Hand-over after the visit to a specialist maker of soldering-line equipment.

They need a benchtop gantry robot that trims component leads on soldered circuit boards. Their dealers install and service it and put their own guard round it. They expect 200 a year. Works cost should stay near €3,000, because the dealer's margin comes on top.

**Work**
- Travel is 300 mm across, 300 mm fore and aft and 100 mm up and down, at 500, 500 and 300 mm/s. The tool also turns, at 720 degrees/s, because crowded leads must be reached from either end of the board.
- Dealers will fit other tools up to 3 kg and jigs up to 15 kg.
- Boards are 40 to 120 mm wide, up to 260 mm long and from 0.8 mm thick. Only 5 mm along each long edge is free of parts. An operator loads them by hand.
- Leads are copper, up to 1 mm thick, and stand up to 6 mm above the cut. The tool must come back to a lead within 0.1 mm.
- Offcuts must be collected. Loose wire ends in the guides or the electrics are their main complaint about present machines.

**Place**
- The bench space is 850 mm wide, 700 mm deep and 800 mm high, including everything that moves.
- Mass is 75 kg at most.
- The site gives 230 V mains, of which the robot may take 400 W, and air at 6 bar through 6 mm tube.
- The line computer talks RS232 through a nine-pin plug.

**Safety and service**
- Emergency stop to ISO 13850. The tool must not drop, and no air may stay trapped.
- A dealer's fitter must be able to adjust and replace the drives with hand tools, without losing the machine's squareness.

---

**What the load cases are**

The heaviest move is fore and aft: a 15 kg jig plus about 5.5 kg of table and fixture. At 2 m/s² that takes 20.5 × 2 = 41 N, and about 8 N of friction. The head with a 3 kg tool comes to about 8 kg, so moving it across takes 16 N before friction. Trimming itself puts little on the frame, since a cutter that closes from both sides keeps its force inside the tool.

**The table moves and the bridge stands**

One layout moves the whole bridge over a fixed board. It would push about 20 kg on every move, even with a light board, and need a guide and a drive at each side to stop it racking. A single column with an overhanging arm is cheaper. With the head 360 mm out, 80 N bends a 30 mm thick column by 28,800 × 341 / (70,000 × 209,400) = 0.0007 rad, and the head sinks 0.24 mm. That changes with the head's place and the tool's weight, and so soft an arm swings at every stop, which works against the 0.1 mm return.

So the table runs fore and aft under a fixed bridge. The beam is 76 mm high, with rails and belt in its open front and motor and cables in a closed chamber behind. Its second moment is about 2 million mm⁴, so 80 N at mid-span bends it by 0.002 mm. The two columns, 30 × 100 mm, sway by about 0.002 mm under the 16 N.

In steel, beam and columns would weigh 27 kg instead of 9 and take the rated 65 kg past the limit of 75. They are aluminium. The floor is 6 mm steel, 11 kg, where weight steadies the machine. The jig's centre stays between the front and rear feet at both ends of travel.

**One belt drive, used three times**

A screw of 10 mm lead would have to turn at 3,000 rpm for 500 mm/s, where a stepper has little torque left. A belt on a 20-tooth, 3 mm pitch pulley moves 60 mm a turn and needs 500 rpm. With 6,400 microsteps a turn, one step is 0.009 mm. Belts with steppers also serve the price better than screws with servos.

The NEMA 23 motor holds 1.2 N m. Half of that on a 9.55 mm radius gives a good 62 N, against the table's 49 N. Motor size, pulley, idler and tensioner are the same on all three straight axes.

The table runs on two 15 mm miniature rails. On the beam, two 32 mm blocks with the idler's 22 mm flange between them would need 86 mm, so it gets 12 mm rails with 27 mm blocks.

**A slide that reaches far below its rail**

The upright axis has one 12 mm rail and two blocks, 37 mm apart. The cutter's tip is 263 mm below their middle, so 10 N sideways at the tip loads the blocks with a couple of 10 × 263 / 37 = 71 N. The blocks bear that easily, but their give shows at the tip. A second guide at the head's floor would help, but it would fight the rail unless both were aligned, so the shaft passes the floor with 1 mm all round and a felt ring closes the gap.

Slider and full tool weigh about 4.3 kg. Lifting them takes 4.3 × (9.8 + 2) = 51 N of the 62 N. A stepper that slips drops its load, but at rest this one slips only at 1.2 / 0.00955 = 126 N. A 2 N m brake on the motor holds 209 N with the power off.

**Turning and cutting**

A NEMA 17 motor turns the shaft through a 3:1 belt and gives about 0.6 N m. Hoses run outside the shaft, so a stop dowel limits it to −162 to +182 degrees. That covers both ends of the board.

A spinning disc would cut fast, but it throws dust and shakes the joints. Air is on site, so a bought air nipper does the work. Its piston gives 160 N after the spring. A wedge of 10 degrees a side, with friction of 0.075, puts 160 / (2 tan 14.3°) × 29.5 / 28 = 330 N on the edges. A 1 mm copper lead should need about 250 N.

The nipper leans at 30 degrees, adjustable from 15 to 45. A suction nozzle above the jaws takes each offcut through a hose to a clear jar.

**Holding a board by 5 mm**

The board lies on two 4 mm ledges, in a seat 2.5 mm deep. Thin spring-steel bars reach 4 mm over its edges, and a twin-rod cylinder pulls each down with 2 × 62.8 mm² × 0.6 = 75 N. Hand clips would be cheaper, but the operator would have to set them for every board. The front wall slides on two rails and is locked by four knobs, which leaves 31 to 134 mm between the walls.

**Wire ends and the stop**

A strip covers the table's rails, and the saddle wraps round its edges. A crowned cover does the same on the beam. Stainless decks close the base, and the ejector blows its dusty air outside.

Each contact of the stop button drops its own relay. Either relay alone cuts the motor supply, closes the brake and vents the air.

**Profiles and plates for 200 a year**

Base sides, console, table bed, bed cover, columns, beam and beam cover are seven extruded sections in 6063. Their dies cost far less than casting tools, and rail seats and holes are then milled. Saddle, slider and plates are milled from 6061. Decks, brackets and head cover are laser-cut and mostly bent. Shaft, spacers and nozzle are turned. Rails, motors, belts, valves, supplies and cylinders are bought.

**Cables, building and service**

Head cables climb inside the left column and leave the beam into a chain of 31.5 mm radius, which suits 6 mm cable at five diameters. A smaller chain carries the clamps' air to the table.

Floor, sides and electrics come first, then the table's bed, console and rear panel. The left column, beam and right column follow on dowels, then head, tool, fixture, decks and covers. The dowels keep the bridge square.

Motors come out without touching those joints, as the pulley passes the flange's hole. The head's upright motor takes its brake along, so the slider must be propped first. The table's motor leaves through the floor. On plain 18 mm feet the machine would have to be tipped for that, and 65 kg can crush a hand. So a 70 mm spacer above each foot lifts the floor to 88 mm, and the motor, 83 mm high with its pulley, comes out while the machine stands. The floor's opening has a notch for the motor's plug, which would catch on a plain one by 5 mm. Keys reach the belt screws of the beam through the left column and of the head through its floor.

**Check against the brief**

- Travel: met, with 322, 313 and 103 mm between stops.
- Speeds: to be tested, above all the motors' torque at 500 rpm.
- 15 kg jig: 49 of 62 N by calculation, if the motor's torque curve shows half the holding torque left at 500 rpm. 3 kg tool: lifting is to be tested, as 51 of 62 N before friction is a thin margin; so is how fast a wide tool may turn.
- Boards: met for width, length (365 mm of ledge), thickness (from 0.6 mm) and free edge (4 of 5 mm).
- 1 mm leads: to be tested. 6 mm above the cut: met for the lead in the jaws (12 mm) and those ahead (7 mm). Leads behind must already be cut, so the program's order matters.
- Either end of the board: met, with one weak spot. At 30 degrees the nipper can foul the clamps' screwed caps when it cuts leads close to a long edge beside them; there it needs a steeper tilt.
- Offcuts collected: to be tested. The front wall's rails still need a cover, and the fan's slots a filter.
- 0.1 mm return: to be tested. The single upright rail is the weak spot; how far its blocks give at the tip must be calculated.
- Space: met, 728 of 850 mm wide, about 590 of 700 deep with the table right back, and 748 of 800 high.
- Mass: met at the rated 65 kg, to be weighed.
- 230 V, 400 W: not shown. The supplies deliver 350 and 50 W, so with their losses they could draw over 400 W. The motors' draw must be added up and the drivers' current set to suit; the input is to be measured. Air: the 6 mm tube fits, but the nipper's 160 N needs all 6 bar, so the pressure drop while the ejector runs has to be worked out. RS232: met, with a nine-pin socket.
- Emergency stop: laid out for it, to be tested. Terminals for the dealer's guard switch aren't in the model yet and must be added.
- Service: met with three drawbacks. All motors come out while the machine stands, but its sway on 88 mm feet is to be tested. The table's belt screw is reached only with the console off. On all three straight axes the screw that clamps the idler lies under a cover, which must come off before the belt is tightened. To change the belt of the beam or the table, the head or the table must be taken off its dowels.
- Cost: not costed; the parts list must be priced against the €3,000 before release. Belts, steppers, shared drives and extrusions serve it.

Two limits fall to the controller. Near the left column it keeps the tool from turning below −20 degrees, and at steep tilts it shortens the downward stroke. Below 23 degrees of tilt the nipper's heel hangs lower than its tip, which serves only at a board's edge.

design.py (build123d, millimetres) builds the pieces and their assembly, and ends with product, the parts list, where each made piece names the folder of its shop programs. Its other words: bodies: what moves as one, the first standing still; joins: how the copies of a body hold; joints: a tree, each at 0 in the pose drawn; stops: copies that meet at the end of a range; loops: pins that close a linkage; couples: gears, screws, belts and cables; followers: pushed along until they touch; springs: their two ends; cables: drawn only; order: each copy with the way it comes from, and how far; show: about six seconds of the product at work; carries: the load of its use; yearly: how many are made in a year; spec: the ratings, loads, sizes and flows of such a product; drives: what moves each axis; tools: tool points with their payload. Part 1 of 4:

FILE: design.py
"""Benchtop gantry robot that trims component leads: table (Y), head (X), slider (Z), shaft (R), air nipper."""
import math
from collections import defaultdict, namedtuple

from build123d import *


RIGHT, LEFT, BACK, FRONT, UP, DOWN = (1, 0, 0), (-1, 0, 0), (0, 1, 0), (0, -1, 0), (0, 0, 1), (0, 0, -1)
BOTH = (-1, 1)
CUT = Mode.SUBTRACT
STANDING = (Align.CENTER, Align.CENTER, Align.MIN)

# ---------------------------------------------------------------- base
BASE_HALF, BASE_FRONT, BASE_BACK, BASE_BOTTOM, BASE_TOP = 270, 36, 508, 18, 106
FLOOR_HALF, FLOOR_TOP, FLOOR_T = 255, 24, 6
FLOOR_Z = FLOOR_TOP - FLOOR_T
SIDE_INNER, SIDE_WALL, SIDE_SLOTS, SLOT_LIP, TOP_SLOT_X, SLOT_NUT_FROM, SLOT_NUT = 240, 10, (35, 95), 2.5, 255, 370, (10, 5)
SIDE_GROOVES = (46, 56, 59, 62, 65, 68, 71, 74, 84)
DECK_Z, DECK_T, DECK_FROM, DECK_TO, DECK_PLAY = 102, 2, 58.5, 243.5, 0.5
CROSS_Y, CROSS_T, CROSS_HALF = (52, 425), 15, 230
CROSS_WINDOWS = ((-190, 56), (-108, 60), (0, 66), (108, 60), (190, 56))  # middle and width
FEET = [(s * 227, y) for s in BOTH for y in (63, 445)]
FOOT_SPACER_L = 70  # leaves 88 under the floor: the Y motor, 83 high with its pulley, comes out there
ON_FEET = Pos(0, 0, FOOT_SPACER_L)  # all heights here are drawn without the spacers; copies and the product's points are lifted by them
CAP_T, CONSOLE_WALL, CONSOLE_BOTTOM, NOSE_Y, BROW_Y, SLOPE = 8, 3, 21, -18, 14, 35
CONSOLE_HALF = BASE_HALF - CAP_T
BUTTON_FIRST, BUTTON_PITCH, BUTTON_DOWN, BUTTON_HOLE, STOP_PLACE = -38, 48.6, 16, 16.25, 4
SLOPE_FACE = Pos(0, BROW_Y, BASE_TOP) * Rot(SLOPE, 0, 0)
BUTTONS = [SLOPE_FACE * Pos(BUTTON_FIRST + k * BUTTON_PITCH, -BUTTON_DOWN) for k in range(6)]
PANEL_Z, SERIAL_X, ROCKER_X, ROCKER_CUT, SERIAL_SCREWS = 38.5, -173, (93, 171), (27, 17), 25
FAN_X, FAN_Z, FAN_HOLES, INLET_X, AIR_WAY_X, PANEL_T = -130, 56, 50, 195, -205, 3
PANEL_BACK, DECK_FLANGE_Z = BASE_BACK + PANEL_T, 86
DECK_WAY_Y, BULKHEAD_D, BULKHEAD_PITCH = 455, 12, 18

# ---------------------------------------------------------------- bridge
COLUMN_W, COLUMN_FRONT, COLUMN_BACK, COLUMN_BOTTOM, COLUMN_TOP, COLUMN_WALL, COLUMN_GRIP = 30, 390, 490, 21, 513, 6, 4
BRIDGE_HALF = BASE_HALF + COLUMN_W
COLUMN_CELLS = ((399, 423, SIDE_WALL), (429, 453, COLUMN_WALL), (459, 482, SIDE_WALL))  # from, to and wall
COLUMN_RIBS, COLUMN_BOLT_Y, COLUMN_GROOVES = (427.5, 454.5), (405, 440, 475), (397, 412.5, 427.5, 454.5, 467.5)
WAY_Y, WAY_Z, WAY_D, BEAM_WAY_X, BEAM_WAY = 441, 65, 22, -246, (32, 26)  # the cables' way up the left column and out of the beam
BEAM_Z, BEAM_HALF, BEAM_BACK, BEAM_WALL = 474, 38, -63, 9
BEAM_COVER_HALF, BEAM_COVER_CROWN, HATCH_FROM = 30, 10, 198

# ---------------------------------------------------------------- belt axes
# Each has its own frame: x along the travel, z = 0 at the motor's flange.
Rail = namedtuple("Rail", "width height pitch sink top gap block_w block_l holes_x holes_y deep")
RAIL_15 = Rail(15, 10, 40, 4.5, 16, 4, 32, 42, 20, 25, 4)  # miniature profile rail 15
RAIL_12 = Rail(12, 8, 25, 4.5, 13, 3, 27, 35, 15, 20, 3.5)  # miniature profile rail 12
WEB_T, BELT_Z, CARRIAGE_Z, SHOULDER = 5, 18, 28, 1.5
BELT_PITCH, BELT_W, PULLEY_TEETH, IDLER_RIB = 3, 15, 20, 4  # HTD 3M
PULLEY_R = BELT_PITCH * PULLEY_TEETH / math.tau
Y_RAIL_L, Y_RAIL_X, Y_RAIL_OFF, Y_BLOCK_OFF, Y_MOTOR, Y_IDLER, Y_POSE, Y_MIDDLE, BED_Z = 420, -7, 34, 22, 183, -207, -125, 290, 81
X_RAIL_L, X_RAIL_OFF, X_BLOCK_OFF, X_MOTOR, X_IDLER, X_POSE, X_FLANGE_Y = 430, 25.5, 30.5, 238, -206, -117, 427
Y_RAIL_FIRST, X_RAIL_FIRST = 10, 15  # from a rail's end to its first screw
Y_PLUG = -90  # degrees: the Y motor's plug looks to the left, into the open rear bay
Y_AXIS = Plane((0, Y_MIDDLE, BED_Z), BACK, UP).location
X_AXIS = Plane((0, X_FLANGE_Y, BEAM_Z), RIGHT, FRONT).location
BED_FROM, BED_TO, BED_HALF = BASE_FRONT - Y_MIDDLE, BASE_BACK - Y_MIDDLE, 58
Y_COVER_TOP, SADDLE_HALF, CARRIAGE_TOP, HOME_X, FLAG_L = 47, 43, 53, -181, 27
SWITCH_WAY = 11.5  # a home switch's plug passes it
FORK_SCREW_X, FORK_DOWEL_X, FORK_TAIL, FORK_TIGHTENS, FORK_SLACKENS, JACK_Z = -23.5, -31, -43, 2.5, 2, 13
BUFFER_D, BUFFER_L, BUFFER_OFF, BUFFER_Z, STOP_PIN_H = 10, 10, 22, 32, 12
END_BLOCK_T, Y_BUFFER_POST, X_BUFFER_POST, X_CARRIAGE_HALF = 14, 25, 45, 54
NEMA23_HOLES, NEMA23_PILOT, NEMA17_HOLES = 47.14, 38.1, 31
DOWEL_PRESS, DOWEL_SLIP, LEAD_IN = -0.02, 0.02, 0.4  # reamed holes: on the pin's diameter, and their chamfer

# ---------------------------------------------------------------- head: x from its middle, y from its back
HEAD_BACK, HEAD_HALF, HEAD_DEPTH, HEAD_BOTTOM, HEAD_TOP, HEAD_R = 374, 60, 78, 427, 678, 10
HOOD_DEPTH, HOOD_BOTTOM, COVER_T, COVER_PLAY, BACK_T, HEAD_FLOOR_T = 102, 610, 1.2, 0.4, 8, 2
HEAD = Pos(X_POSE, HEAD_BACK, 0)
HEAD_INNER = HEAD_HALF - COVER_T - COVER_PLAY
SHAFT_X, SHAFT_Y, SHAFT_D, BEARING_D = -25, -38, 16, 28
Z_BELT_X, Z_MOTOR, Z_IDLER, Z_CLAMP, Z_RANGE = 29.5, 643, 487, 590, (-75, 28)
Z_RAIL_X, Z_RAIL_Z, SHORT_RAIL_L, Z_BLOCK_OFF = 3.5, 542.5, 175, 18.5
Z_IN_HEAD = Plane((Z_BELT_X, 0, 0), UP, FRONT).location
SLIDER_TOP, SLIDER_BOTTOM, SLIDER_BACK, SLIDER_FRONT, SLIDER_LIP, SEAT_DEEP = 602, 530, -21, -33, 2, 68
R_PLATE_T, R_PULLEY_Z, R_FLAG_Z, JOURNAL_D, SHAFT_TOP, SHAFT_THREAD = 5, 609, 626, 12, 635, 10.5
R_MOTOR, R_TEETH, R_POST_Y, Z_HOME = (20.4, -54.5), (60, 20), -67, (-51.5, 633.5)
R_VANE, R_LUG, R_STOP, R_HOME = 22, 3, 24.5, 10  # the flag's radius, its lug's width, the stop dowel's radius, degrees to the middle of the range
R_SWING = 180 - math.degrees(math.asin((R_LUG / 2 + 2) / R_STOP))
R_RANGE = (round(R_HOME - R_SWING, 1), round(R_HOME + R_SWING, 1))
R_CENTRES, R_HEADING = math.dist(R_MOTOR, (SHAFT_X, SHAFT_Y)), math.degrees(math.atan2(R_MOTOR[1] - SHAFT_Y, R_MOTOR[0] - SHAFT_X))
HEAD_WAY, WAVE_H = (-22, 660), 1.4
TIE = Plane((52, -BACK_T, 600), LEFT, FRONT).location  # it anchors the cables' loop to the slider

# ---------------------------------------------------------------- tool: from the jaws' tip
TIP_Z, TILT, CLAMP_BOTTOM, CLAMP_TOP, CLAMP_FRONT, SLIT_W, NIPPER_HALF, ARC_T, ARC_R = 303, 30, 45, 82, -19, 1.5, 16, 5, 60
CLAMP_FLOOR, CLAMP_WAY, TOOL_FLAT = 3, 12, 7  # the shaft stands on the bore's floor, and a set screw on its flat turns the tool to R's zero
TOOL = HEAD * Pos(SHAFT_X, SHAFT_Y, TIP_Z)
NIPPER = TOOL * Rot(0, TILT, 0)
NIPPER_HOLES = ((-40, -11), (-85, 11), (-85, -11), (-58, 11), (-60, -11), (-46, 9))  # the first is the tilt's pivot
PIVOT_X, JAW_OPEN, BORE_FRONT, BORE_BACK, BODY_BACK, CAP_BACK = -28, 4, -60, -96, -103, -122
TAIL_X, TAIL_Y, TAIL_R, JAW_SEAT, EDGE_LAND, EDGE_BEVEL = -29.5, 6.05, 2.5, (9, 5), 0.05, 30  # a shut blade, from its pivot
WEDGE_TIP, WEDGE_HALF, WEDGE_SLOPE, SPARE_STROKE = -56, 1.1, math.radians(10), 1
# The stroke at which the edges meet. 160 N on the wedge press them together with 330 N; a 1 mm copper lead takes about 250.
PISTON_STROKE = round((TAIL_Y - TAIL_R / math.cos(WEDGE_SLOPE) - WEDGE_HALF) / math.tan(WEDGE_SLOPE) + PIVOT_X + TAIL_X - WEDGE_TIP, 2)
HOLDER_KNEE, HOLDER_DIP, HOLDER_T = -36, 10, 1
NOZZLE = Pos(HOLDER_KNEE, 0, 15.5) * Rot(0, HOLDER_DIP, 0) * Pos(32, 0, -HOLDER_T / 2)
NOZZLE_L, NOZZLE_BORE, NOZZLE_MOUTH, NOZZLE_SPIGOT, NOZZLE_COLLAR, NOZZLE_SHANK, NOZZLE_BARB = 12, 3.2, 5, 6, 7.5, 4.6, 5.2
COLLAR_TOP, BARB_Z = HOLDER_T + 1.5, 8.5

# ---------------------------------------------------------------- table and fixture
TABLE_Y, TABLE_Z, TABLE_T, TABLE_SIZE = Y_MIDDLE + Y_POSE, BED_Z + CARRIAGE_TOP, 6, (182, 170)
PLATE_HALF, PLATE_FRONT, PLATE_BACK, PLATE_TOP = 193, 50, 272, 148
WALL_HALF, WALL_T, WALL_TOP, FRONT_WALL_Y, FRONT_WALL_Z, REAR_WALL_Y = 185, 6, 238, 99, 154, 236
WALL_HOLE_Z, WALL_HOLE_PITCH, LEDGE_Z, LEDGE_T, LEDGE_PITCH, WALL_LEAD_IN = 200, 46, 232, 4, 97.4, 2
GUIDE_X, GUIDE_Y, GUIDE_Z, FOOT_Y, KNOB_X, KNOB_Y = 97, 143.5, 145.5, 79, 20.5, 66.5
FOOT_Z, FOOT_T = GUIDE_Z + RAIL_12.top, 10
KNOB_STUD, KNOB_TIP = 17, 4  # with the hub down on the foot, the tip is squeezed by 0.5
CYLINDER_X, CYLINDER_T, ROD_PITCH, BAR_Z, BAR_T, CLAMP_STROKE = -46, 17, 21, 53.6, 2, 20
LEDGE_TOP, LEDGE_LUG, BAR_RAISED = LEDGE_Z + 3.5, 3, WALL_HOLE_Z + BAR_Z
BAR_HALF, BAR_EDGE, PAD_W, PAD_T = 97, 18.5, 3.5, 2
PORT_Z = (10, -14)

# ---------------------------------------------------------------- chains, jar, regulator
# A chain's frame: from the first link's pin, x toward the bend. end: where its last pin stands; swing: degrees that a link can turn.
Chain = namedtuple("Chain", "name frame pitch height width links end sign swing")
CHAIN_R, X_CHAIN_Y, X_CHAIN_SCREW_Y, Y_CHAIN_X = 31.5, 429, 10, -210.5
X_CHAIN = Chain("X", Pos(-192, X_CHAIN_Y, BEAM_Z + BEAM_HALF + 7.5), 20, 15, 38, 31, 82, 1, 42.5)
Y_CHAIN = Chain("Y", Plane((Y_CHAIN_X, 385, DECK_Z + DECK_T + 5.5), FRONT, UP).location, 15, 11, 17, 28, 220, -1, 44.5)
JAR, JAR_PORT_Z = Pos(-362, 450, 489), -9.8  # the top of its cap
REGULATOR = Pos(-329, 450, 146)  # its shoulder on the bracket
SPLITTER = Pos(-PLATE_HALF, 225, PLATE_TOP - 4)

# ---------------------------------------------------------------- electrics on the floor
MOTOR_SUPPLY = Pos(168, 297, FLOOR_TOP) * Rot(0, 0, 90)
LOGIC_SUPPLY = Pos(175, 118, FLOOR_TOP) * Rot(0, 0, 180)
DRIVERS = [Pos(25, 112 + 85 * k, FLOOR_TOP) for k in range(4)]
RELAYS = [Pos(98, y, FLOOR_TOP) for y in (455, 485)]
DUCT, DUCT_L, DUCT_W = Plane((SIDE_INNER, 238, 67.5), BACK, LEFT).location, 290, 15
EARTHS = [Pos(150, 446 + 14 * k, FLOOR_TOP) for k in range(4)] + [Pos(140, 68, FLOOR_TOP) * Rot(0, 0, 180)]  # supplies, inlet, 0 V, rear panel, console
PANEL_EARTH = Plane((158, BASE_BACK, 78), DOWN, FRONT).location
CONSOLE_EARTH = Pos(132, 16, CONSOLE_BOTTOM + CONSOLE_WALL) * Rot(0, 0, 150)
VALVES = [Pos(-185 + 55 * k, 262, FLOOR_TOP) * Rot(0, 0, -90) for k in range(3)]
VALVE_LENGTHS, MANIFOLD_PORTS = (44, 60, 44), (20, 0, -20)  # nipper, clamps, suction
DUMP_VALVE, MANIFOLD = Pos(-100, 365, FLOOR_TOP), Pos(-190, 365, FLOOR_TOP) * Rot(0, 0, 180)
EJECTOR = Plane((-20, PANEL_BACK, 65), RIGHT, BACK).location  # outside, so that its dusty air stays clear of the electrics
BOARD_SIZE, BOARD_T, STANDOFF_H = (160, 110), 1.6, 10
BOARD = Pos(-145, 130, FLOOR_TOP + STANDOFF_H)
BOARD_HOLES = [(x, y) for x in (-75, 0, 75) for y in (-50, 50)]
SOCKETS = {  # keyed sockets of 2.5 pitch: x, y of the middle, ways
    "supply": (62, -46, 2), "panel": (30, -46, 5), "serial": (-20, -46, 3), "stop": (-40, -46, 6), "pressure": (-58, -46, 2),
    "Y step": (68, -28, 4), "X step": (68, -10, 4), "Z step": (68, 8, 4), "R step": (68, 26, 4),
    "Y home": (-70, -28, 3), "X home": (-70, -10, 3), "head": (-70, 17, 7), "relay": (-44, 2, 8),
    "motor volts": (-58, 46, 2), "nipper valve": (-44, 46, 2), "dump valve": (-30, 46, 2), "clamp valve": (16, 46, 2), "suction valve": (36, 46, 2), "fan": (58, 46, 2),
}

# ---------------------------------------------------------------- screws
# grip: from under the head to the tapped piece; out: where the head looks; seats: under the heads.
Screws = namedtuple("Screws", "kind d length grip out seats")
PITCH = {3: 0.5, 4: 0.7, 5: 0.8, 6: 1, 8: 1.25}
CLEARANCE = {3: 3.4, 4: 4.5, 5: 5.5, 6: 6.6}
COUNTERBORE = {3: 6.2, 4: 7.6, 5: 9.5, 6: 11}
SPRING_WASHER_T, TOOTHED_WASHER_T = 0.9, 0.5
STANDARD = {"Cap": "ISO4762", "Button": "ISO7380", "Countersunk": "ISO10642", "Set": "ISO4026"}


def corners(dx, dy, z=0, x=0, y=0):
    return [(x + i * dx / 2, y + j * dy / 2, z) for i in BOTH for j in BOTH]


def point(frame, x=0, y=0, z=0):
    return [round(v, 4) for v in (frame * Pos(x, y, z)).position]


def heading(frame, way):
    return [round(v, 6) for v in (frame * Pos(*way)).position - frame.position]


def facing(at, out):
    return Plane(origin=tuple(at), z_dir=tuple(out)).location


def shifted(screws, *frames):
    """The same screws as seen from outside these frames."""
    return screws._replace(out=heading(frames[0], screws.out), seats=[point(f, *p) for f in frames for p in screws.seats])


def rail_screws(rail, length, first):
    grip = rail.height - rail.sink
    return Screws("Cap", 3, 10 if rail is RAIL_15 else 8, grip, UP, [(x - length / 2, 0, grip) for x in range(first, length - 4, rail.pitch)])


def block_screws(rail, length=10):
    grip = length - rail.deep + 0.5
    return Screws("Cap", 3, length, grip, UP, corners(rail.holes_x, rail.holes_y, rail.top + grip))


def chain_screws(chain):
    return Screws("Button", 3, 5, 1.5, UP, [(chain.pitch / 2 + s * 3.1, 0, 1.5 - chain.height / 2) for s in BOTH])


def chain_ends(chain):
    """The fixed and the moving end piece."""
    return chain.frame * Pos(-chain.pitch, 0, 0), chain.frame * Pos(chain.end, 0, 2 * CHAIN_R) * Rot(0, 0, 180)


Y_RAILS = [Pos(Y_RAIL_X, s * Y_RAIL_OFF, CARRIAGE_Z - RAIL_15.top) for s in BOTH]
X_RAILS = [Pos(0, s * X_RAIL_OFF, CARRIAGE_Z - RAIL_12.top) for s in BOTH]
Z_RAIL = Plane((Z_RAIL_X, -BACK_T, Z_RAIL_Z), UP, FRONT).location
STOP_PINS = [Z_RAIL * Pos(s * (SHORT_RAIL_L + BUFFER_D) / 2, 0) for s in BOTH]
GUIDES = [Pos(s * GUIDE_X, GUIDE_Y, GUIDE_Z) * Rot(0, 0, 90) for s in BOTH]
Y_BLOCKS = [rail * Pos(s * Y_BLOCK_OFF - Y_RAIL_X, 0) for rail in Y_RAILS for s in BOTH]
X_BLOCKS = [rail * Pos(s * X_BLOCK_OFF, 0) for rail in X_RAILS for s in BOTH]
Z_BLOCKS = [Z_RAIL * Pos((SLIDER_TOP + SLIDER_BOTTOM) / 2 - Z_RAIL_Z + s * Z_BLOCK_OFF, 0) for s in BOTH]
FOOT_BLOCK = Pos(0, FOOT_Y, GUIDE_Z) * Rot(0, 0, 90)
WALL_FEET = [Pos(s * GUIDE_X, 0) for s in BOTH]
Y_ENDS = [Pos(BED_FROM, 0), Pos(BED_TO, 0) * Rot(0, 0, 180)]
Y_HATCH = Y_AXIS * Pos(Y_MOTOR - X_MOTOR, 0, FLOOR_Z - BED_Z - BEAM_BACK)
Z_SWITCH = Plane((Z_HOME[0], -BACK_T, Z_HOME[1]), UP, FRONT).location
R_SWITCH = Plane((SHAFT_X, R_POST_Y, R_FLAG_Z + 0.5), RIGHT, BACK).location
CYLINDERS = [Pos(CYLINDER_X, y, WALL_HOLE_Z) for y in (FRONT_WALL_Y - CYLINDER_T / 2, REAR_WALL_Y + WALL_T + CYLINDER_T / 2)]
LEDGES = [Pos(0, FRONT_WALL_Y + WALL_T, LEDGE_Z), Pos(0, REAR_WALL_Y, LEDGE_Z) * Rot(0, 0, 180)]
CONSOLE_BLOCKS = [Pos(s * (CONSOLE_HALF - 9), BASE_FRONT) for s in BOTH]
COLUMN_CAPS = [Pos(s * (BASE_HALF + COLUMN_W / 2), 0, COLUMN_TOP) for s in BOTH]
FAN = Plane((FAN_X, BASE_BACK, FAN_Z), RIGHT, FRONT).location
INLET = Plane((INLET_X, PANEL_BACK, FAN_Z), LEFT, BACK).location
BULKHEADS = [Plane((Y_CHAIN_X + s * BULKHEAD_PITCH / 2, DECK_WAY_Y, DECK_Z + DECK_T), FRONT, UP).location for s in BOTH]

FLOOR_SCREWS = Screws("Countersunk", 5, 16, FLOOR_T, DOWN, [(s * 247, y, FLOOR_Z) for s in BOTH for y in (100, 230, 360, 490)])
CROSS_SCREWS = Screws("Countersunk", 5, 16, FLOOR_T, DOWN, [(x, 0, FLOOR_Z) for x in (-150, -62, 62, 150)])
SIDE_SCREWS = Screws("Cap", 5, 12, 4.5, FRONT, [(0, -4.5, z) for z in (30.5, 94.5)])
REAR_SCREWS = Screws("Button", 4, 10, PANEL_T, BACK, [(x, PANEL_BACK, z) for x, _, z in shifted(SIDE_SCREWS, *CONSOLE_BLOCKS).seats])
CONSOLE_PORTS, BLOCK_PORTS = ((20, 101.5), (-13, 76), (5, 25.5)), ((31, 41), (31, 86))
DECK_SCREWS = shifted(chain_screws(Y_CHAIN), chain_ends(Y_CHAIN)[0])._replace(length=8, grip=1.5 + DECK_T)
FLANGE_SCREWS = Screws("Button", 4, 8, DECK_T, BACK, [(s * x, PANEL_BACK + DECK_T, DECK_FLANGE_Z + 6) for s in BOTH for x in (85, 180)])
FAN_SCREWS = Screws("Button", 4, 25, PANEL_T + 15, DOWN, corners(FAN_HOLES, FAN_HOLES, -PANEL_T))
INLET_SCREWS = Screws("Button", 3, 12, 3 + PANEL_T, UP, [(s * 20, 0, 3) for s in BOTH])
BED_SCREWS = Screws("Cap", 5, 12, WEB_T, UP, [(y - Y_MIDDLE, s * 49.5, WEB_T) for y in CROSS_Y for s in BOTH])
BED_DOWELS = [(y - Y_MIDDLE, 18, 0) for y in CROSS_Y]
MOTOR_SCREWS = Screws("Cap", 4, 10, 5, DOWN, corners(NEMA23_HOLES, NEMA23_HOLES, -5))
FORK_SCREW = Screws("Cap", 5, 20, 15, UP, [(FORK_SCREW_X, 0, WEB_T + 15)])
CLAMP_SCREWS = Screws("Countersunk", 3, 10, 5, UP, [(s * 7, 2, CARRIAGE_Z + 5) for s in BOTH])
DEEP_CLAMP_SCREWS = CLAMP_SCREWS._replace(kind="Cap", grip=4.5, seats=[(x, y, z - 0.5) for x, y, z in CLAMP_SCREWS.seats])
SWITCH_SCREWS = Screws("Button", 3, 8, 3, UP, [(s * 9.5, 0, 3) for s in BOTH])
END_BLOCK_SCREWS = Screws("Cap", 4, 20, 14, UP, [(END_BLOCK_T / 2, s * Y_RAIL_OFF, 26) for s in BOTH])
END_PLATE_SCREWS = Screws("Button", 3, 8, 2, LEFT, [(-2, s * 44, 31) for s in BOTH])
Y_COVER_SCREWS = Screws("Button", 3, 8, 2, LEFT, [(-2, s * 54, Y_COVER_TOP - 3.5) for s in BOTH])
TABLE_SCREWS = Screws("Countersunk", 4, 12, TABLE_T, UP, corners(60, 126, CARRIAGE_TOP + TABLE_T))
TABLE_DOWELS = [(0, s * 63, CARRIAGE_TOP) for s in BOTH]
PLATE_SCREWS = Screws("Countersunk", 5, 14, 8, UP, corners(152, 110, PLATE_TOP, 0, TABLE_Y))
REAR_WALL_SCREWS = Screws("Countersunk", 3, 16, 8, DOWN, [(x, REAR_WALL_Y + WALL_T / 2, PLATE_TOP - 8) for x in (-170, -120, -40, 40, 120, 170)])
LEDGE_SCREWS = Screws("Cap", 3, 6, 2.5, FRONT, [(k * LEDGE_PITCH, -2.5, 0) for k in (-1.5, -0.5, 0.5, 1.5)])
FOOT_SCREWS = Screws("Countersunk", 4, 12, WALL_T, BACK, [(s * 21, FRONT_WALL_Y + WALL_T, FOOT_Z + FOOT_T / 2) for s in BOTH])
WIDTH_STOPS = Screws("Cap", 4, 8, 0, UP, [(s * (GUIDE_X + 11), y, PLATE_TOP) for s in BOTH for y in (55, 200)])
CYLINDER_SCREWS = Screws("Cap", 4, 16, 11, FRONT, [(s * WALL_HOLE_PITCH / 2, CYLINDER_T / 2 - 11, 0) for s in BOTH])
BAR_SCREWS = Screws("Button", 4, 12, 7, UP, [(s * 19.5, 0, 7) for s in BOTH])
BEAM_COVER_SCREWS = Screws("Button", 4, 12, 7, FRONT, [(s * 293, COLUMN_FRONT - 7, BEAM_Z + t * 11.5) for s in BOTH for t in BOTH])
HATCH_SCREWS = Screws("Button", 3, 6, 1.5, DOWN, corners(60, 67, BEAM_BACK - 1.5, HATCH_FROM + 24))
COLUMN_CAP_SCREWS = Screws("Button", 3, 6, 1.5, UP, [(0, y, 1.5) for y in COLUMN_RIBS])
BACK_SCREWS = Screws("Cap", 4, 12, 3.5, UP, corners(97, 70, CARRIAGE_TOP + 3.5))
BACK_DOWELS = [(-10, s * 36, CARRIAGE_TOP) for s in BOTH]
X_IN_HEAD = HEAD.inverse() * X_AXIS * Pos(X_POSE, 0)
RAIL_DOWELS = [(Z_RAIL_X - RAIL_12.width / 2 - 2, -BACK_T, Z_RAIL_Z + s * 70) for s in BOTH]  # the Z rail lies against them
HEAD_FLOOR_SCREWS = Screws("Button", 3, 8, HEAD_FLOOR_T, DOWN, [(30 * k, -BACK_T / 2, HEAD_BOTTOM) for k in (-1, 0, 1)])
COVER_SCREWS = [Screws("Button", 3, 6, COVER_T, (s, 0, 0), [(s * HEAD_HALF, -BACK_T / 2, z) for z in (433.5, 493, 552.5, 612)]) for s in BOTH]
R_PLATE_TOP = SLIDER_TOP + R_PLATE_T
R_PLATE_SCREWS = Screws("Countersunk", 3, 10, R_PLATE_T, UP, [(x, y, R_PLATE_TOP) for x, y in ((-39, -52), (-12.5, -52), (-39.5, -25.5), (4.5, -27))])
R_MOTOR_SCREWS = Screws("Cap", 3, 8, R_PLATE_T, UP, corners(NEMA17_HOLES, NEMA17_HOLES, R_PLATE_TOP, *R_MOTOR))
R_POST_SCREWS = Screws("Cap", 3, 10, R_PLATE_T, DOWN, [(SHAFT_X + s * 5, R_POST_Y - 3, SLIDER_TOP) for s in BOTH])
R_STOP_AT = (SHAFT_X - R_STOP, SHAFT_Y)
JUNCTION = Plane((-24, 0, 631), UP, BACK).location
JUNCTION_SCREWS = Screws("Button", 3, 8, 3, UP, [(s * 15, 0, 3) for s in BOTH])
TIE_SCREW = Screws("Button", 3, 6, 1.5, UP, [(0, 0, 1.5)])
X_BRACKET_SCREWS = Screws("Button", 4, 10, 3, BACK, [(x, 3, 558) for x in (-49, -37)])
Y_BRACKET_SCREWS = Screws("Button", 4, 8, 3, UP, [(-182, y, PLATE_TOP + 3) for y in (172, 184)])
PINCH_SCREWS = Screws("Cap", 5, 25, 16, RIGHT, [(16, -12, z) for z in (57, 70)])
ARC_SCREWS = Screws("Button", 4, 12, ARC_T, BACK, [(x, NIPPER_HALF + ARC_T, 63.5) for x in (-13, 17)])
FLAT_SCREW = Screws("Set", 4, 8, 0, BACK, [(0, TOOL_FLAT + 8, (CLAMP_BOTTOM + CLAMP_TOP) / 2)])
TILT_SCREWS = Screws("Cap", 4, 12, ARC_T, BACK, [point(Rot(0, TILT, 0), x, NIPPER_HALF + ARC_T, z) for x, z in NIPPER_HOLES[:2]])
HOLDER_SCREWS = Screws("Button", 3, 5, 1, UP, [(x, 0, 16) for x in (-56, -46)])
JAR_SCREWS = Screws("Button", 4, 12, 3, UP, corners(32, 32, 3))
JAR_BRACKET_SCREWS = Screws("Button", 4, 8, 3, LEFT, [(-BRIDGE_HALF - 3, y, 503) for y in (435, 450)])
REGULATOR_SCREWS = Screws("Cap", 4, 8, 3, LEFT, [(-BRIDGE_HALF - 3, y, 110) for y in (436, 461)])
SPLITTER_SCREWS = Screws("Cap", 3, 16, 11, LEFT, [(-11, s * 6, 0) for s in BOTH])
MOTOR_SUPPLY_SCREWS = Screws("Countersunk", 4, 10, FLOOR_T, DOWN, corners(150, 50, -FLOOR_T))
LOGIC_SUPPLY_SCREWS = Screws("Countersunk", 3, 10, FLOOR_T, DOWN, [(s * 27.5, 0, -FLOOR_T) for s in BOTH])
DRIVER_SCREWS = Screws("Cap", 4, 8, 3, UP, [(s * 56, 0, 3) for s in BOTH])
RELAY_SCREWS = Screws("Cap", 4, 8, 3, UP, [(s * 30, 0, 3) for s in BOTH])
DUCT_SCREWS = Screws("Button", 3, 6, 1, UP, [(120 * k, 0, 1) for k in (-1, 0, 1)])
VALVE_SCREWS = Screws("Cap", 3, 20, 15, UP, [(s * 8, -9, 15) for s in BOTH])
BOARD_SCREWS = Screws("Button", 3, 6, BOARD_T, UP, [(x, y, BOARD_T) for x, y in BOARD_HOLES])
EARTH_SCREW = Screws("Button", 4, 8, 1.3, UP, [(0, 0, 1.3)])


def earth_bolt(at, wall):
    return shifted(Screws("Button", 4, 8, wall + EARTH_SCREW.grip, DOWN, [(0, 0, -wall)]), at)


def cap_screws(side, ports):
    return Screws("Cap", 3, 10, 4.5, (side, 0, 0), [(side * (CONSOLE_HALF + 4.5), y, z) for y, z in ports])


def column_screws(side):
    """Into the slot nuts, the beam's ribs and the beam's walls; the heads lie inside the column."""
    x, out = side * (BASE_HALF + COLUMN_GRIP), (side, 0, 0)
    return [Screws("Cap", 6, 12, COLUMN_GRIP, out, [(x, y, z) for y in COLUMN_BOLT_Y for z in SIDE_SLOTS]),
            Screws("Cap", 5, 16, COLUMN_GRIP, out, [(x, X_FLANGE_Y - 7.5, BEAM_Z + s * 32) for s in BOTH]),
            Screws("Cap", 4, 12, COLUMN_GRIP, out, [(x, y, BEAM_Z + s * (BEAM_HALF - BEAM_WALL / 2)) for y, s in ((482, -1), (482, 1), (432, -1), (463, 1))])]


def foot_dowels(side):
    """They set a column's place and height on the base, and so X square to Y"""
    return [(side * BASE_HALF, y, sum(SIDE_SLOTS) / 2) for y in COLUMN_BOLT_Y[::2]]


def beam_dowels(side):
    return [(side * BASE_HALF, 472.5, BEAM_Z + s * (BEAM_HALF - BEAM_WALL / 2)) for s in BOTH]


def buffer_seats(axis, x):
    """Two seats at this end of a belt axis, looking toward its middle."""
    return [axis * facing((x, s * BUFFER_OFF, BUFFER_Z), LEFT if x > 0 else RIGHT) for s in BOTH]


# ================================================================ features, used inside BuildPart
def span(x0, x1, y0, y1, z0, z1, mode=Mode.ADD):
    with Locations(((x0 + x1) / 2, (y0 + y1) / 2, (z0 + z1) / 2)):
        Box(abs(x1 - x0), abs(y1 - y0), abs(z1 - z0), mode=mode)


def rod(starts, way, d, length, mode=Mode.ADD):
    with Locations(*[facing(p, way) for p in starts]):
        Cylinder(d / 2, length, align=STANDING, mode=mode)


def drill(starts, way, d, depth):
    rod(starts, way, d, depth, CUT)


def ream(mouths, way, d, depth):
    """Holes that fit, each with a lead-in."""
    drill(mouths, way, d, depth)
    with Locations(*[facing(p, way) for p in mouths]):
        Cone(d / 2 + LEAD_IN, d / 2 - LEAD_IN, 2 * LEAD_IN, align=STANDING, mode=CUT)


def outline(points):
    """A face through (x, y) or (x, y, corner radius)."""
    with BuildSketch() as sketch:
        with BuildLine():
            Polyline(*[p[:2] for p in points], close=True)
        make_face()
        for p in points:
            if len(p) > 2:
                fillet(sketch.vertices().sort_by_distance((p[0], p[1], 0))[0], p[2])
    return sketch.sketch


def oblong(x0, x1, y0, y1, r=0):
    return outline([(x, y, r) if r else (x, y) for x, y in ((x0, y0), (x1, y0), (x1, y1), (x0, y1))])


def mirrored(half):
    """A whole outline from its right half."""
    return half + [(-p[0], *p[1:]) for p in reversed(half)]


def prism(face, axis, start, end, mode=Mode.ADD):
    """Extrudes a face that is drawn in (y, z), (x, z) or (x, y) along X, Y or Z."""
    plane, way = {"X": (Plane.YZ.offset(start), RIGHT), "Y": (Plane.XZ.offset(-start), BACK), "Z": (Plane.XY.offset(start), UP)}[axis]
    extrude(plane.location * face, amount=end - start, dir=way, mode=mode)


def turned(profile, mode=Mode.ADD):
    """Revolves (radius, z) about Z."""
    revolve(Plane.XZ.location * outline(profile), Axis.Z, mode=mode)


def hexagon(across):
    return outline([(across / math.sqrt(3) * math.cos(k * math.pi / 3), across / math.sqrt(3) * math.sin(k * math.pi / 3)) for k in range(6)])


Fold = namedtuple("Fold", "axis middle t radii")  # sheet that is bent along a middle line, with these inside radii


def folded(fold, start, end):
    axis, middle, t, radii = fold
    ways = [(Vector(b) - Vector(a)).normalized() for a, b in zip(middle, middle[1:])]
    skins = {1: [], -1: []}
    for p, before, after, r in zip(middle, ways[:1] + ways, ways + ways[-1:], (0, *radii, 0)):
        mitre = Vector(-before.Y - after.Y, before.X + after.X) * (t / 2 / (1 + before.dot(after)))
        for side, skin in skins.items():
            q = Vector(p) + mitre * side
            skin.append((q.X, q.Y, r + t * (side * before.cross(after).Z < 0)) if r else (q.X, q.Y))
    prism(outline(skins[1] + skins[-1][::-1]), axis, start, end)


def clearance(screws, sink=0, d=None):
    """Through holes for these screws, with their countersinks, or counterbores so deep."""
    drill(screws.seats, -Vector(screws.out), d or CLEARANCE[screws.d], screws.grip)
    if sink:
        drill(screws.seats, screws.out, COUNTERBORE[screws.d] + 0.6 * (screws.kind == "Button"), sink)
    if screws.kind == "Countersunk":
        r = 1.12 * screws.d + 0.02
        with Locations(*[facing(p, -Vector(screws.out)) for p in screws.seats]):
            Cone(r, 1, r - 1, align=STANDING, mode=CUT)


def tap(mouths, way, d, deep):
    """Blind threads, drilled three pitches deeper."""
    core, depth = d - PITCH[d], deep + 3 * PITCH[d]
    drill(mouths, way, d, deep)
    drill(mouths, way, core, depth)


def tapped(screws, through=0):
    """The threads that these screws go into: through a wall so thick, or blind."""
    way = -Vector(screws.out)
    mouths = [Vector(p) + way * screws.grip for p in screws.seats]
    if through > 3 * screws.d:
        drill(mouths, way, screws.d, 2.5 * screws.d)
        drill(mouths, way, screws.d - PITCH[screws.d], through)
    elif through:
        drill(mouths, way, screws.d, through)
    else:
        tap(mouths, way, screws.d, screws.length - screws.grip + 2 * PITCH[screws.d])


# ================================================================ base
def make_floor():
    with BuildPart() as floor:
        span(-FLOOR_HALF, FLOOR_HALF, BASE_FRONT, BASE_BACK, FLOOR_Z, FLOOR_TOP)
        for screws in (FLOOR_SCREWS, shifted(CROSS_SCREWS, *[Pos(0, y) for y in CROSS_Y]),
                       shifted(MOTOR_SUPPLY_SCREWS, MOTOR_SUPPLY), shifted(LOGIC_SUPPLY_SCREWS, LOGIC_SUPPLY)):
            clearance(screws)
        for screws in (shifted(DRIVER_SCREWS, *DRIVERS), shifted(RELAY_SCREWS, *RELAYS), shifted(EARTH_SCREW, *EARTHS), shifted(HATCH_SCREWS, Y_HATCH),
                       shifted(VALVE_SCREWS, *VALVES, DUMP_VALVE, MANIFOLD), shifted(BOARD_SCREWS, BOARD * Pos(0, 0, -STANDOFF_H))):
            tapped(screws, through=FLOOR_T)
        extrude(Y_HATCH * Pos(0, 0, BEAM_BACK) * hatch_opening(), amount=FLOOR_T, dir=UP, mode=CUT)  # the Y motor comes out downward
        prism(oblong(MOTOR_PLUG[0] - 2, 0, Y_MIDDLE + Y_MOTOR - 9, Y_MIDDLE + Y_MOTOR + 9, 2), "Z", FLOOR_Z, FLOOR_TOP, CUT)  # and its plug passes here
        drill([(x, y, FLOOR_Z) for x, y in FEET], UP, 8, FLOOR_T)
    return floor.part


def make_cross_member():
    """Top and bottom are milled parallel: they carry the Y bed."""
    with BuildPart() as member:
        with BuildSketch(Plane.XZ):
            add(oblong(-CROSS_HALF, CROSS_HALF, FLOOR_TOP, BED_Z))
            for x, width in CROSS_WINDOWS:
                add(oblong(x - width / 2, x + width / 2, FLOOR_TOP + 13, BED_Z - 13, 8), mode=CUT)
            add(oblong(-10, 10, BED_Z - 3, BED_Z + 3, 2), mode=CUT)  # clears the tip of the idler fork's screw
        extrude(amount=CROSS_T / 2, both=True)
        tapped(CROSS_SCREWS)
        tapped(BED_SCREWS._replace(seats=[(y, 0, BED_Z + z) for _, y, z in BED_SCREWS.seats[:2]]))
        ream([(-BED_DOWELS[0][1], 0, BED_Z)], DOWN, 4 + DOWEL_PRESS, 8)
    return member.part


def side_section(side):
    """Two T-slots 6 outside, a small one on top, a groove for the deck and a rebate for the floor."""
    def cut(x0, x1, z0, z1, r=0):
        add(oblong(side * x0, side * x1, z0, z1, r), mode=CUT)

    with BuildSketch() as section:
        add(outline([(side * p[0], *p[1:]) for p in (
            (FLOOR_HALF + 0.3, BASE_BOTTOM), (BASE_HALF, BASE_BOTTOM, 1), (BASE_HALF, BASE_TOP, 1.5), (SIDE_INNER, BASE_TOP), (SIDE_INNER, DECK_Z),
            (234, DECK_Z), (234, 99.5), (SIDE_INNER, 99.5), (SIDE_INNER, 30), (236, 30), (236, FLOOR_TOP), (FLOOR_HALF + 0.3, FLOOR_TOP))]))
        cut(SIDE_INNER, DECK_TO + DECK_PLAY, DECK_Z, DECK_Z + DECK_T + DECK_PLAY)
        cut(SIDE_INNER + SIDE_WALL, BASE_HALF - SIDE_WALL, 46, 84, 3)
        for z in SIDE_SLOTS:
            cut(BASE_HALF - SLOT_LIP, BASE_HALF, z - 3.2, z + 3.2)
            cut(BASE_HALF - 8.6, BASE_HALF - SLOT_LIP, z - 5.5, z + 5.5)
        cut(TOP_SLOT_X - 2.6, TOP_SLOT_X + 2.6, BASE_TOP - 2, BASE_TOP)
        cut(TOP_SLOT_X - 4.2, TOP_SLOT_X + 4.2, BASE_TOP - 5.5, BASE_TOP - 2)
        for z in SIDE_GROOVES:
            cut(BASE_HALF - 0.5, BASE_HALF, z - 0.6, z + 0.6)
    return section.sketch


def make_base_side(side):
    with BuildPart() as base_side:
        prism(side_section(side), "Y", BASE_FRONT, BASE_BACK)
        for screws in (FLOOR_SCREWS, REAR_SCREWS, shifted(SIDE_SCREWS, *CONSOLE_BLOCKS)):
            tapped(screws)
        drill(foot_dowels(side), (-side, 0, 0), 6 + DOWEL_PRESS, 7)
        if side < 0:
            drill([(-BASE_HALF, WAY_Y, WAY_Z)], RIGHT, WAY_D, BASE_HALF - SIDE_INNER)
        else:
            tapped(shifted(DUCT_SCREWS, DUCT))
    return base_side.part


def make_left_base_side():
    return make_base_side(-1)


def make_right_base_side():
    return make_base_side(1)


def make_slot_nut():
    """A bar for three screws. Pushed in flush with the base's back, it has its threads behind the column's holes."""
    with BuildPart() as bar:
        width, thick = SLOT_NUT
        span(SLOT_NUT_FROM, BASE_BACK, -width / 2, width / 2, -thick, 0)
        drill([(y, 0, 0) for y in COLUMN_BOLT_Y], DOWN, 6, thick)
    return bar.part


def make_foot_spacer():
    """The foot's stud passes through it and clamps it to the floor."""
    return make_ring(8.4, 38, FOOT_SPACER_L)


def console_outline(inset=0.0):
    """The console seen from its end, this far inside its skin."""
    slope = math.radians(SLOPE)
    nose_z = BASE_TOP - (BROW_Y - NOSE_Y) * math.tan(slope)
    chin = inset * math.tan(math.radians(27.5))
    return outline([(BASE_FRONT, BASE_TOP - inset), (BROW_Y + inset * math.tan(slope / 2), BASE_TOP - inset, 8 - inset),
                    (NOSE_Y + inset, nose_z - inset * math.tan((math.pi / 2 - slope) / 2), 8 - inset), (NOSE_Y + inset, 66 + chin, 12 - inset),
                    (inset, 53.4 + chin, 6 + inset), (inset, CONSOLE_BOTTOM + inset, max(2 - inset, 0.5)), (BASE_FRONT, CONSOLE_BOTTOM + inset)])


def console_section():
    with BuildSketch() as section:
        add(console_outline())
        add(console_outline(CONSOLE_WALL), mode=CUT)
        for (y, z), (dy, dz) in zip(CONSOLE_PORTS, ((0, 1), (-1, 0), (-1, -1))):  # ribs for the end caps' screws
            with Locations((y - 0.5 * dy, z - 0.5 * dz)):
                RectangleRounded(7.2 - abs(dy), 7.2 - abs(dz), 0.5)
    return section.sketch


def serial_shell(play):
    """D-sub, shell size E."""
    return outline(mirrored([(7.8 + play, -4 - play, 2.5), (9 + play, 4 + play, 2.5)]))


def make_console():
    with BuildPart() as console:
        prism(console_section(), "X", -CONSOLE_HALF, CONSOLE_HALF)
        with Locations(*BUTTONS):
            Cylinder(BUTTON_HOLE / 2, 2 * CONSOLE_WALL + 1, mode=CUT)
        with BuildSketch(Plane.XZ):
            with Locations(*[(x, PANEL_Z) for x in ROCKER_X]):
                RectangleRounded(*ROCKER_CUT, 1.6)
            with Locations((SERIAL_X, PANEL_Z)):
                add(serial_shell(0.3))
        extrude(amount=-CONSOLE_WALL, mode=CUT)
        drill([(SERIAL_X + s * SERIAL_SCREWS / 2, 0, PANEL_Z) for s in BOTH], BACK, CLEARANCE[3], CONSOLE_WALL)
        clearance(earth_bolt(CONSOLE_EARTH, CONSOLE_WALL))
        for side in BOTH:
            tapped(cap_screws(side, CONSOLE_PORTS))
    return console.part


def make_end_cap(side):
    with BuildPart() as cap:
        prism(console_outline(-0.4), "X", side * CONSOLE_HALF, side * BASE_HALF)
        clearance(cap_screws(side, CONSOLE_PORTS + BLOCK_PORTS), sink=4)
    return cap.part


def make_left_end_cap():
    return make_end_cap(-1)


def make_right_end_cap():
    return make_end_cap(1)


def make_console_block():
    with BuildPart() as block:
        span(-9, 9, -10, 0, 24.5, 101)
        clearance(SIDE_SCREWS, sink=6)
        for side, place in zip(BOTH, CONSOLE_BLOCKS):
            tapped(shifted(cap_screws(side, BLOCK_PORTS), place.inverse()), through=18)
    return block.part


DECK_MIDDLE, FLANGE_MIDDLE = DECK_Z + DECK_T / 2, PANEL_BACK + DECK_T / 2
DECK_FOLD = Fold("X", [(FLANGE_MIDDLE, DECK_FLANGE_Z), (FLANGE_MIDDLE, DECK_MIDDLE), (BASE_FRONT, DECK_MIDDLE)], DECK_T, (DECK_T,))


def make_right_deck():
    """The decks are the service lids: without the two screws of its flange, each slides out over the rear panel."""
    with BuildPart() as deck:
        folded(DECK_FOLD, DECK_FROM, DECK_TO)
        clearance(FLANGE_SCREWS)
    return deck.part


def make_left_deck():
    """The chain unclips from its end piece, and the tubes pull out of the two elbows."""
    with BuildPart() as deck:
        folded(DECK_FOLD, -DECK_TO, -DECK_FROM)
        drill([point(at) for at in BULKHEADS], DOWN, BULKHEAD_D + 0.3, DECK_T)
        clearance(DECK_SCREWS)
        clearance(FLANGE_SCREWS)
    return deck.part


def make_rear_panel():
    with BuildPart() as panel:
        with BuildSketch(Plane.XZ.offset(-BASE_BACK)):
            add(oblong(-BASE_HALF, BASE_HALF, BASE_BOTTOM, BASE_TOP - 0.2, 1.5))
            for s in BOTH:  # the decks pass over it, and the left one's fittings through the notch
                add(oblong(s * (DECK_FROM - 1), s * (DECK_TO + 1), DECK_Z - DECK_T, BASE_TOP + 5, 1), mode=CUT)
            add(oblong(Y_CHAIN_X - BULKHEAD_PITCH - 1, Y_CHAIN_X + BULKHEAD_PITCH + 1, DECK_FLANGE_Z + 2, BASE_TOP, 1), mode=CUT)
            for k in range(-3, 4):  # the fan's guard
                with Locations((FAN_X + 7 * k, FAN_Z)):
                    SlotOverall(2 * round(math.sqrt(27 ** 2 - (7 * k) ** 2)), 4, rotation=90, mode=CUT)
            with Locations((100, FAN_Z)), GridLocations(8, 1, 12, 1):  # the air's way out
                SlotOverall(50, 4, rotation=90, mode=CUT)
            with Locations((INLET_X, FAN_Z)):  # IEC C14 inlet with fuse
                RectangleRounded(27.5, 32, 1, mode=CUT)
            with Locations((AIR_WAY_X, FAN_Z)):
                Circle(WAY_D / 2, mode=CUT)
        extrude(amount=-PANEL_T)
        clearance(REAR_SCREWS)
        clearance(shifted(FAN_SCREWS, FAN))
        clearance(shifted(INLET_SCREWS, INLET))
        tapped(FLANGE_SCREWS, through=PANEL_T)
        tapped(shifted(VALVE_SCREWS, EJECTOR), through=PANEL_T)
        clearance(earth_bolt(PANEL_EARTH, PANEL_T))  # masked: the earth terminal lies on bare steel
    return panel.part


def make_controller_board():
    with BuildPart() as board:
        with BuildSketch():
            Rectangle(*BOARD_SIZE)
            with Locations(*BOARD_HOLES):
                Circle(1.6, mode=CUT)
        extrude(amount=BOARD_T)
    return board.part


# ================================================================ what the three belt axes share
def drive_holes(frame, motor, idler, wall, thread_through):
    """Holes for a NEMA 23 motor and the idler's fork."""
    drill([point(frame, motor)], heading(frame, UP), NEMA23_PILOT + 0.1, wall)
    tapped(shifted(MOTOR_SCREWS, frame * Pos(motor, 0)), through=thread_through)
    tapped(shifted(FORK_SCREW, frame * Pos(idler, 0)), through=WEB_T)
    ream([point(frame, idler + FORK_DOWEL_X, 0, WEB_T)], heading(frame, DOWN), 5 + DOWEL_PRESS, WEB_T)


def rail_seats(rails, rail, length, first, x0, x1):
    """Milled seats with a shoulder outside, and the threads for rails and home switch."""
    for seat in rails:
        _, y, z = seat.position
        span(x0, x1, y - rail.width / 2 - 0.3 * (y < 0), y + rail.width / 2, z, z + SHOULDER, CUT)
    tapped(shifted(rail_screws(rail, length, first), *rails))
    tapped(shifted(SWITCH_SCREWS, Pos(HOME_X, 0, WEB_T)), through=WEB_T)
    drill([(HOME_X, 0, 0)], UP, SWITCH_WAY, WEB_T)


def make_idler_fork():
    with BuildPart() as fork:
        prism(outline([(FORK_TAIL, WEB_T), (5.5, WEB_T), (5.5, 7.6), (4.7, 8.4), (-13, 8.4, 3.2), (-13, 27.6, 3.2), (4.7, 27.6), (5.5, 28.4), (5.5, 32), (-16.5, 32),
                       (-16.5, WEB_T + FORK_SCREW.grip), (FORK_TAIL, WEB_T + FORK_SCREW.grip)]), "Y", -10, 10)
        ream([(0, 0, 32)], DOWN, 5 + DOWEL_PRESS, 26)
        drill([(0, 0, WEB_T)], UP, CLEARANCE[3], 1)  # the pin stops on this step, and a punch drives it out again
        with BuildSketch():  # the clamp screw and the dowel that the jack screw bears on stand in this slot
            first, last = FORK_DOWEL_X - FORK_SLACKENS, FORK_SCREW_X + FORK_TIGHTENS
            SlotCenterPoint(((first + last) / 2, 0), (last, 0), 5.3)
        extrude(amount=WEB_T + FORK_SCREW.grip, mode=CUT)
        drill([(FORK_TAIL, 0, JACK_Z)], RIGHT, 4, 10)
    return fork.part


def make_idler_spacer():
    return make_ring(5.1, 6.8, 2 * IDLER_RIB)


COMB_HALF, COMB_BOTTOM = 12, 10.2
BELT_SLIT = (PULLEY_R - 0.38, PULLEY_R + 0.62, BELT_Z + BELT_W / 2 + 0.2)  # from, to, up to


def make_belt_clamp(flag=True):
    """A comb: the slit squeezes the belt's back by a seventh, so that seven of its teeth lie in the holes without play."""
    with BuildPart() as clamp:
        span(-COMB_HALF, COMB_HALF, -4, 14, COMB_BOTTOM, CARRIAGE_Z)
        if flag:
            span(-FLAG_L, 0, -1, 1, COMB_BOTTOM, CARRIAGE_Z)
            fillet([e for e in clamp.edges().filter_by(Axis.Z) if abs(e.center().X + COMB_HALF) < 0.1 and abs(e.center().Y) < 2], 2.8)
        drill([(k * BELT_PITCH, PULLEY_R - 0.75, COMB_BOTTOM) for k in range(-3, 4)], UP, 2, BELT_SLIT[2] - COMB_BOTTOM)
        span(-COMB_HALF, COMB_HALF, *BELT_SLIT[:2], COMB_BOTTOM, BELT_SLIT[2], CUT)
        tapped(DEEP_CLAMP_SCREWS)
    return clamp.part


def make_z_belt_clamp():
    return make_belt_clamp(flag=False)


# ================================================================ Y axis
def bed_section():
    seat, deck = CARRIAGE_Z - RAIL_15.top + SHOULDER, DECK_Z - BED_Z
    inner = Y_RAIL_OFF - RAIL_15.width / 2
    return outline(mirrored([(BED_HALF, 0), (BED_HALF, deck - 3), (66, deck - 3), (66, deck), (BED_HALF, deck), (BED_HALF, deck + DECK_T + DECK_PLAY),
                             (61, deck + DECK_T + DECK_PLAY), (61, deck + 4), (BED_HALF, deck + 4), (BED_HALF, 33), (55, 33), (55, WEB_T),
                             (44, WEB_T), (44, seat), (inner, seat), (inner, WEB_T)]))


def dowel_slot():
    """The rear dowel sets only the bed's heading"""
    with BuildSketch() as slot, Locations(BED_DOWELS[1][:2]):
        SlotOverall(6, 4 + DOWEL_SLIP)
    return slot.sketch

def make_y_bed():
    with BuildPart() as bed:
        prism(bed_section(), "X", BED_FROM, BED_TO)
        rail_seats(Y_RAILS, RAIL_15, Y_RAIL_L, Y_RAIL_FIRST, BED_FROM, BED_TO)
        drive_holes(Pos(), Y_MOTOR, Y_IDLER, WEB_T, WEB_T)
        clearance(BED_SCREWS)
        drill(BED_DOWELS[:1], UP, 4 + DOWEL_SLIP, WEB_T)
        prism(dowel_slot(), "Z", 0, WEB_T, CUT)
        tapped(shifted(END_BLOCK_SCREWS, *Y_ENDS), through=12)
    return bed.part


def y_cover_section():
    top = Y_COVER_TOP
    return outline(mirrored([(BED_HALF, top, 1.5), (BED_HALF, top - 7, 0.5), (50, top - 7, 0.5), (50, top - 3, 2)]))


def make_y_cover():
    with BuildPart() as cover:
        prism(y_cover_section(), "X", BED_FROM, BED_TO)
        for end in Y_ENDS:
            tapped(shifted(Y_COVER_SCREWS, end))
    return cover.part


def make_y_end_block():
    with BuildPart() as block:
        prism(outline(mirrored([(14, 22, 3.2), (14, 12), (40.5, 12), (40.5, 22, 3.2), (52, 22), (52, 37)])), "X", 0, END_BLOCK_T)
        for seat in buffer_seats(Pos(), END_BLOCK_T):
            tap([point(seat)], LEFT, 4, END_BLOCK_T - 2)
        clearance(END_BLOCK_SCREWS, sink=11)
        tapped(END_PLATE_SCREWS)
    return block.part


def make_y_end_plate():
    with BuildPart() as plate:
        prism(oblong(-BED_HALF, BED_HALF, BASE_TOP - BED_Z + 0.2, Y_COVER_TOP, 1.5), "X", -2, 0)
        clearance(END_PLATE_SCREWS)
        clearance(Y_COVER_SCREWS)
    return plate.part


def make_saddle():
    """It passes under the cover and over the bed's walls."""
    with BuildPart() as saddle:
        prism(outline(mirrored([(52.5, CARRIAGE_Z), (52.5, 34), (59, 34), (59, CARRIAGE_Z), (67, CARRIAGE_Z), (67, CARRIAGE_TOP),
                                (59, CARRIAGE_TOP), (59, 39)])), "X", -SADDLE_HALF, SADDLE_HALF)
        prism(oblong(-SADDLE_HALF - 5, -30, -12, 12, 3.2), "Z", CARRIAGE_Z, 34, CUT)  # room for the idler's fork
        clearance(shifted(block_screws(RAIL_15), *Y_BLOCKS), sink=5)
        clearance(DEEP_CLAMP_SCREWS, sink=7)
        tapped(TABLE_SCREWS)
        ream(TABLE_DOWELS, DOWN, 4 + DOWEL_PRESS, 8)
    return saddle.part


def make_table():
    with BuildPart() as table:
        with BuildSketch(Plane.XY.offset(TABLE_Z)), Locations((0, TABLE_Y)):
            RectangleRounded(*TABLE_SIZE, 5)
        extrude(amount=TABLE_T)
        saddle = Y_AXIS * Pos(Y_POSE, 0)
        clearance(shifted(TABLE_SCREWS, saddle))
        drill([point(saddle, *p) for p in TABLE_DOWELS], UP, 4 + DOWEL_SLIP, TABLE_T)
        tapped(PLATE_SCREWS, through=TABLE_T)
    return table.part


# ================================================================ fixture
def make_fixture_plate():
    with BuildPart() as plate:
        prism(oblong(-PLATE_HALF, PLATE_HALF, PLATE_FRONT, PLATE_BACK, 8), "Z", TABLE_Z + TABLE_T, PLATE_TOP)
        for s in BOTH:
            span(s * GUIDE_X - 6.1, s * GUIDE_X + 6.1, PLATE_FRONT, PLATE_BACK, GUIDE_Z, PLATE_TOP, CUT)
        tapped(shifted(rail_screws(RAIL_12, SHORT_RAIL_L, 5), *GUIDES), through=8)
        tapped(WIDTH_STOPS, through=8)
        tapped(Y_BRACKET_SCREWS, through=8)
        tapped(shifted(SPLITTER_SCREWS, SPLITTER))
        clearance(PLATE_SCREWS)
        clearance(REAR_WALL_SCREWS)
    return plate.part


def wall_plate(y, bottom, ledge):
    prism(oblong(-WALL_HALF, WALL_HALF, bottom, WALL_TOP, 2), "Y", y, y + WALL_T)
    inside, inward = ledge.position.Y, heading(ledge, BACK)[1]
    prism(outline([(inside, WALL_TOP - WALL_LEAD_IN), (inside, WALL_TOP), (inside - inward * WALL_LEAD_IN, WALL_TOP)]), "X", -WALL_HALF, WALL_HALF, CUT)  # leads the board to its seat
    drill([((k - 3.5) * WALL_HOLE_PITCH, y, WALL_HOLE_Z) for k in range(8)], BACK, 4, WALL_T)  # places for the cylinder
    clearance(shifted(LEDGE_SCREWS, ledge), sink=4)


def make_front_wall():
    with BuildPart() as wall:
        wall_plate(FRONT_WALL_Y, FRONT_WALL_Z, LEDGES[0])
        clearance(shifted(FOOT_SCREWS, *WALL_FEET))
    return wall.part


def make_rear_wall():
    with BuildPart() as wall:
        wall_plate(REAR_WALL_Y, PLATE_TOP, LEDGES[1])
        drill([(s * 150, REAR_WALL_Y, z) for s in BOTH for z in (158, 185)], BACK, 4, WALL_T)
        tapped(REAR_WALL_SCREWS)
    return wall.part


def make_ledge():
    """The board's edge lies on it, pushed against the lug."""
    with BuildPart() as ledge:
        span(-WALL_HALF, WALL_HALF - 2, 0, LEDGE_T, -6, LEDGE_TOP - LEDGE_Z)
        span(-WALL_HALF, LEDGE_LUG - WALL_HALF, 0, LEDGE_T, 0, WALL_TOP - LEDGE_Z)
        tapped(LEDGE_SCREWS, through=LEDGE_T)
    return ledge.part


def make_wall_foot():
    with BuildPart() as foot:
        prism(outline(mirrored([(29, 58, 3), (29, FRONT_WALL_Y)])), "Z", FOOT_Z, FOOT_Z + FOOT_T)
        clearance(shifted(block_screws(RAIL_12, 8), FOOT_BLOCK), sink=6)
        drill([(s * KNOB_X, KNOB_Y, FOOT_Z) for s in BOTH], UP, 5, FOOT_T)
        tapped(FOOT_SCREWS)
    return foot.part


def make_pressing_bar():
    with BuildPart() as bar:
        prism(outline(mirrored([(27, -8.5, 2), (27, 5, 3), (BAR_HALF, 5, 2), (BAR_HALF, BAR_EDGE, 2)])), "Z", 0, BAR_T)
        clearance(BAR_SCREWS)
    return bar.part


def make_bar_pad():
    """It reaches to 0.5 above the ledge, so that boards from 0.6 up are gripped"""
    with BuildPart() as pad:
        span(2 - BAR_HALF, BAR_HALF - 2, BAR_EDGE - PAD_W, BAR_EDGE, -PAD_T, 0)
    return pad.part


def make_bar_cap():
    with BuildPart() as cap:
        prism(oblong(-27, 27, -8.5, 8.5, 2), "Z", BAR_T, BAR_SCREWS.grip)
        clearance(BAR_SCREWS)
    return cap.part


X_SHELF, Y_SHELF = (chain_ends(chain)[1].position.Z - chain.height / 2 - 1.5 for chain in (X_CHAIN, Y_CHAIN))
Y_BRACKET_FOLD = Fold("Y", [(-175, PLATE_TOP + 1.5), (-196.5, PLATE_TOP + 1.5), (-196.5, Y_SHELF), (-219, Y_SHELF)], 3, (3, 3))


def make_y_chain_bracket():
    with BuildPart() as bracket:
        folded(Y_BRACKET_FOLD, 165.5, 190)
        clearance(Y_BRACKET_SCREWS)
        tapped(shifted(chain_screws(Y_CHAIN), chain_ends(Y_CHAIN)[1]), through=3)
    return bracket.part


# ================================================================ bridge
def column_section(side):
    inner, outer, middle = side * BASE_HALF, side * BRIDGE_HALF, side * (BASE_HALF + COLUMN_W / 2)
    with BuildSketch() as section:
        add(oblong(inner, outer, COLUMN_FRONT, COLUMN_BACK, 1.5))
        for y0, y1, wall in COLUMN_CELLS:
            add(oblong(inner + side * wall, outer - side * wall, y0, y1, 1), mode=CUT)
        with Locations(*[(middle, y) for y in COLUMN_RIBS]):
            Circle(3.5)
        with Locations(*[(x, y) for x in (inner, outer) for y in COLUMN_GROOVES]):
            Rectangle(1, 1.2, mode=CUT)
    return section.sketch
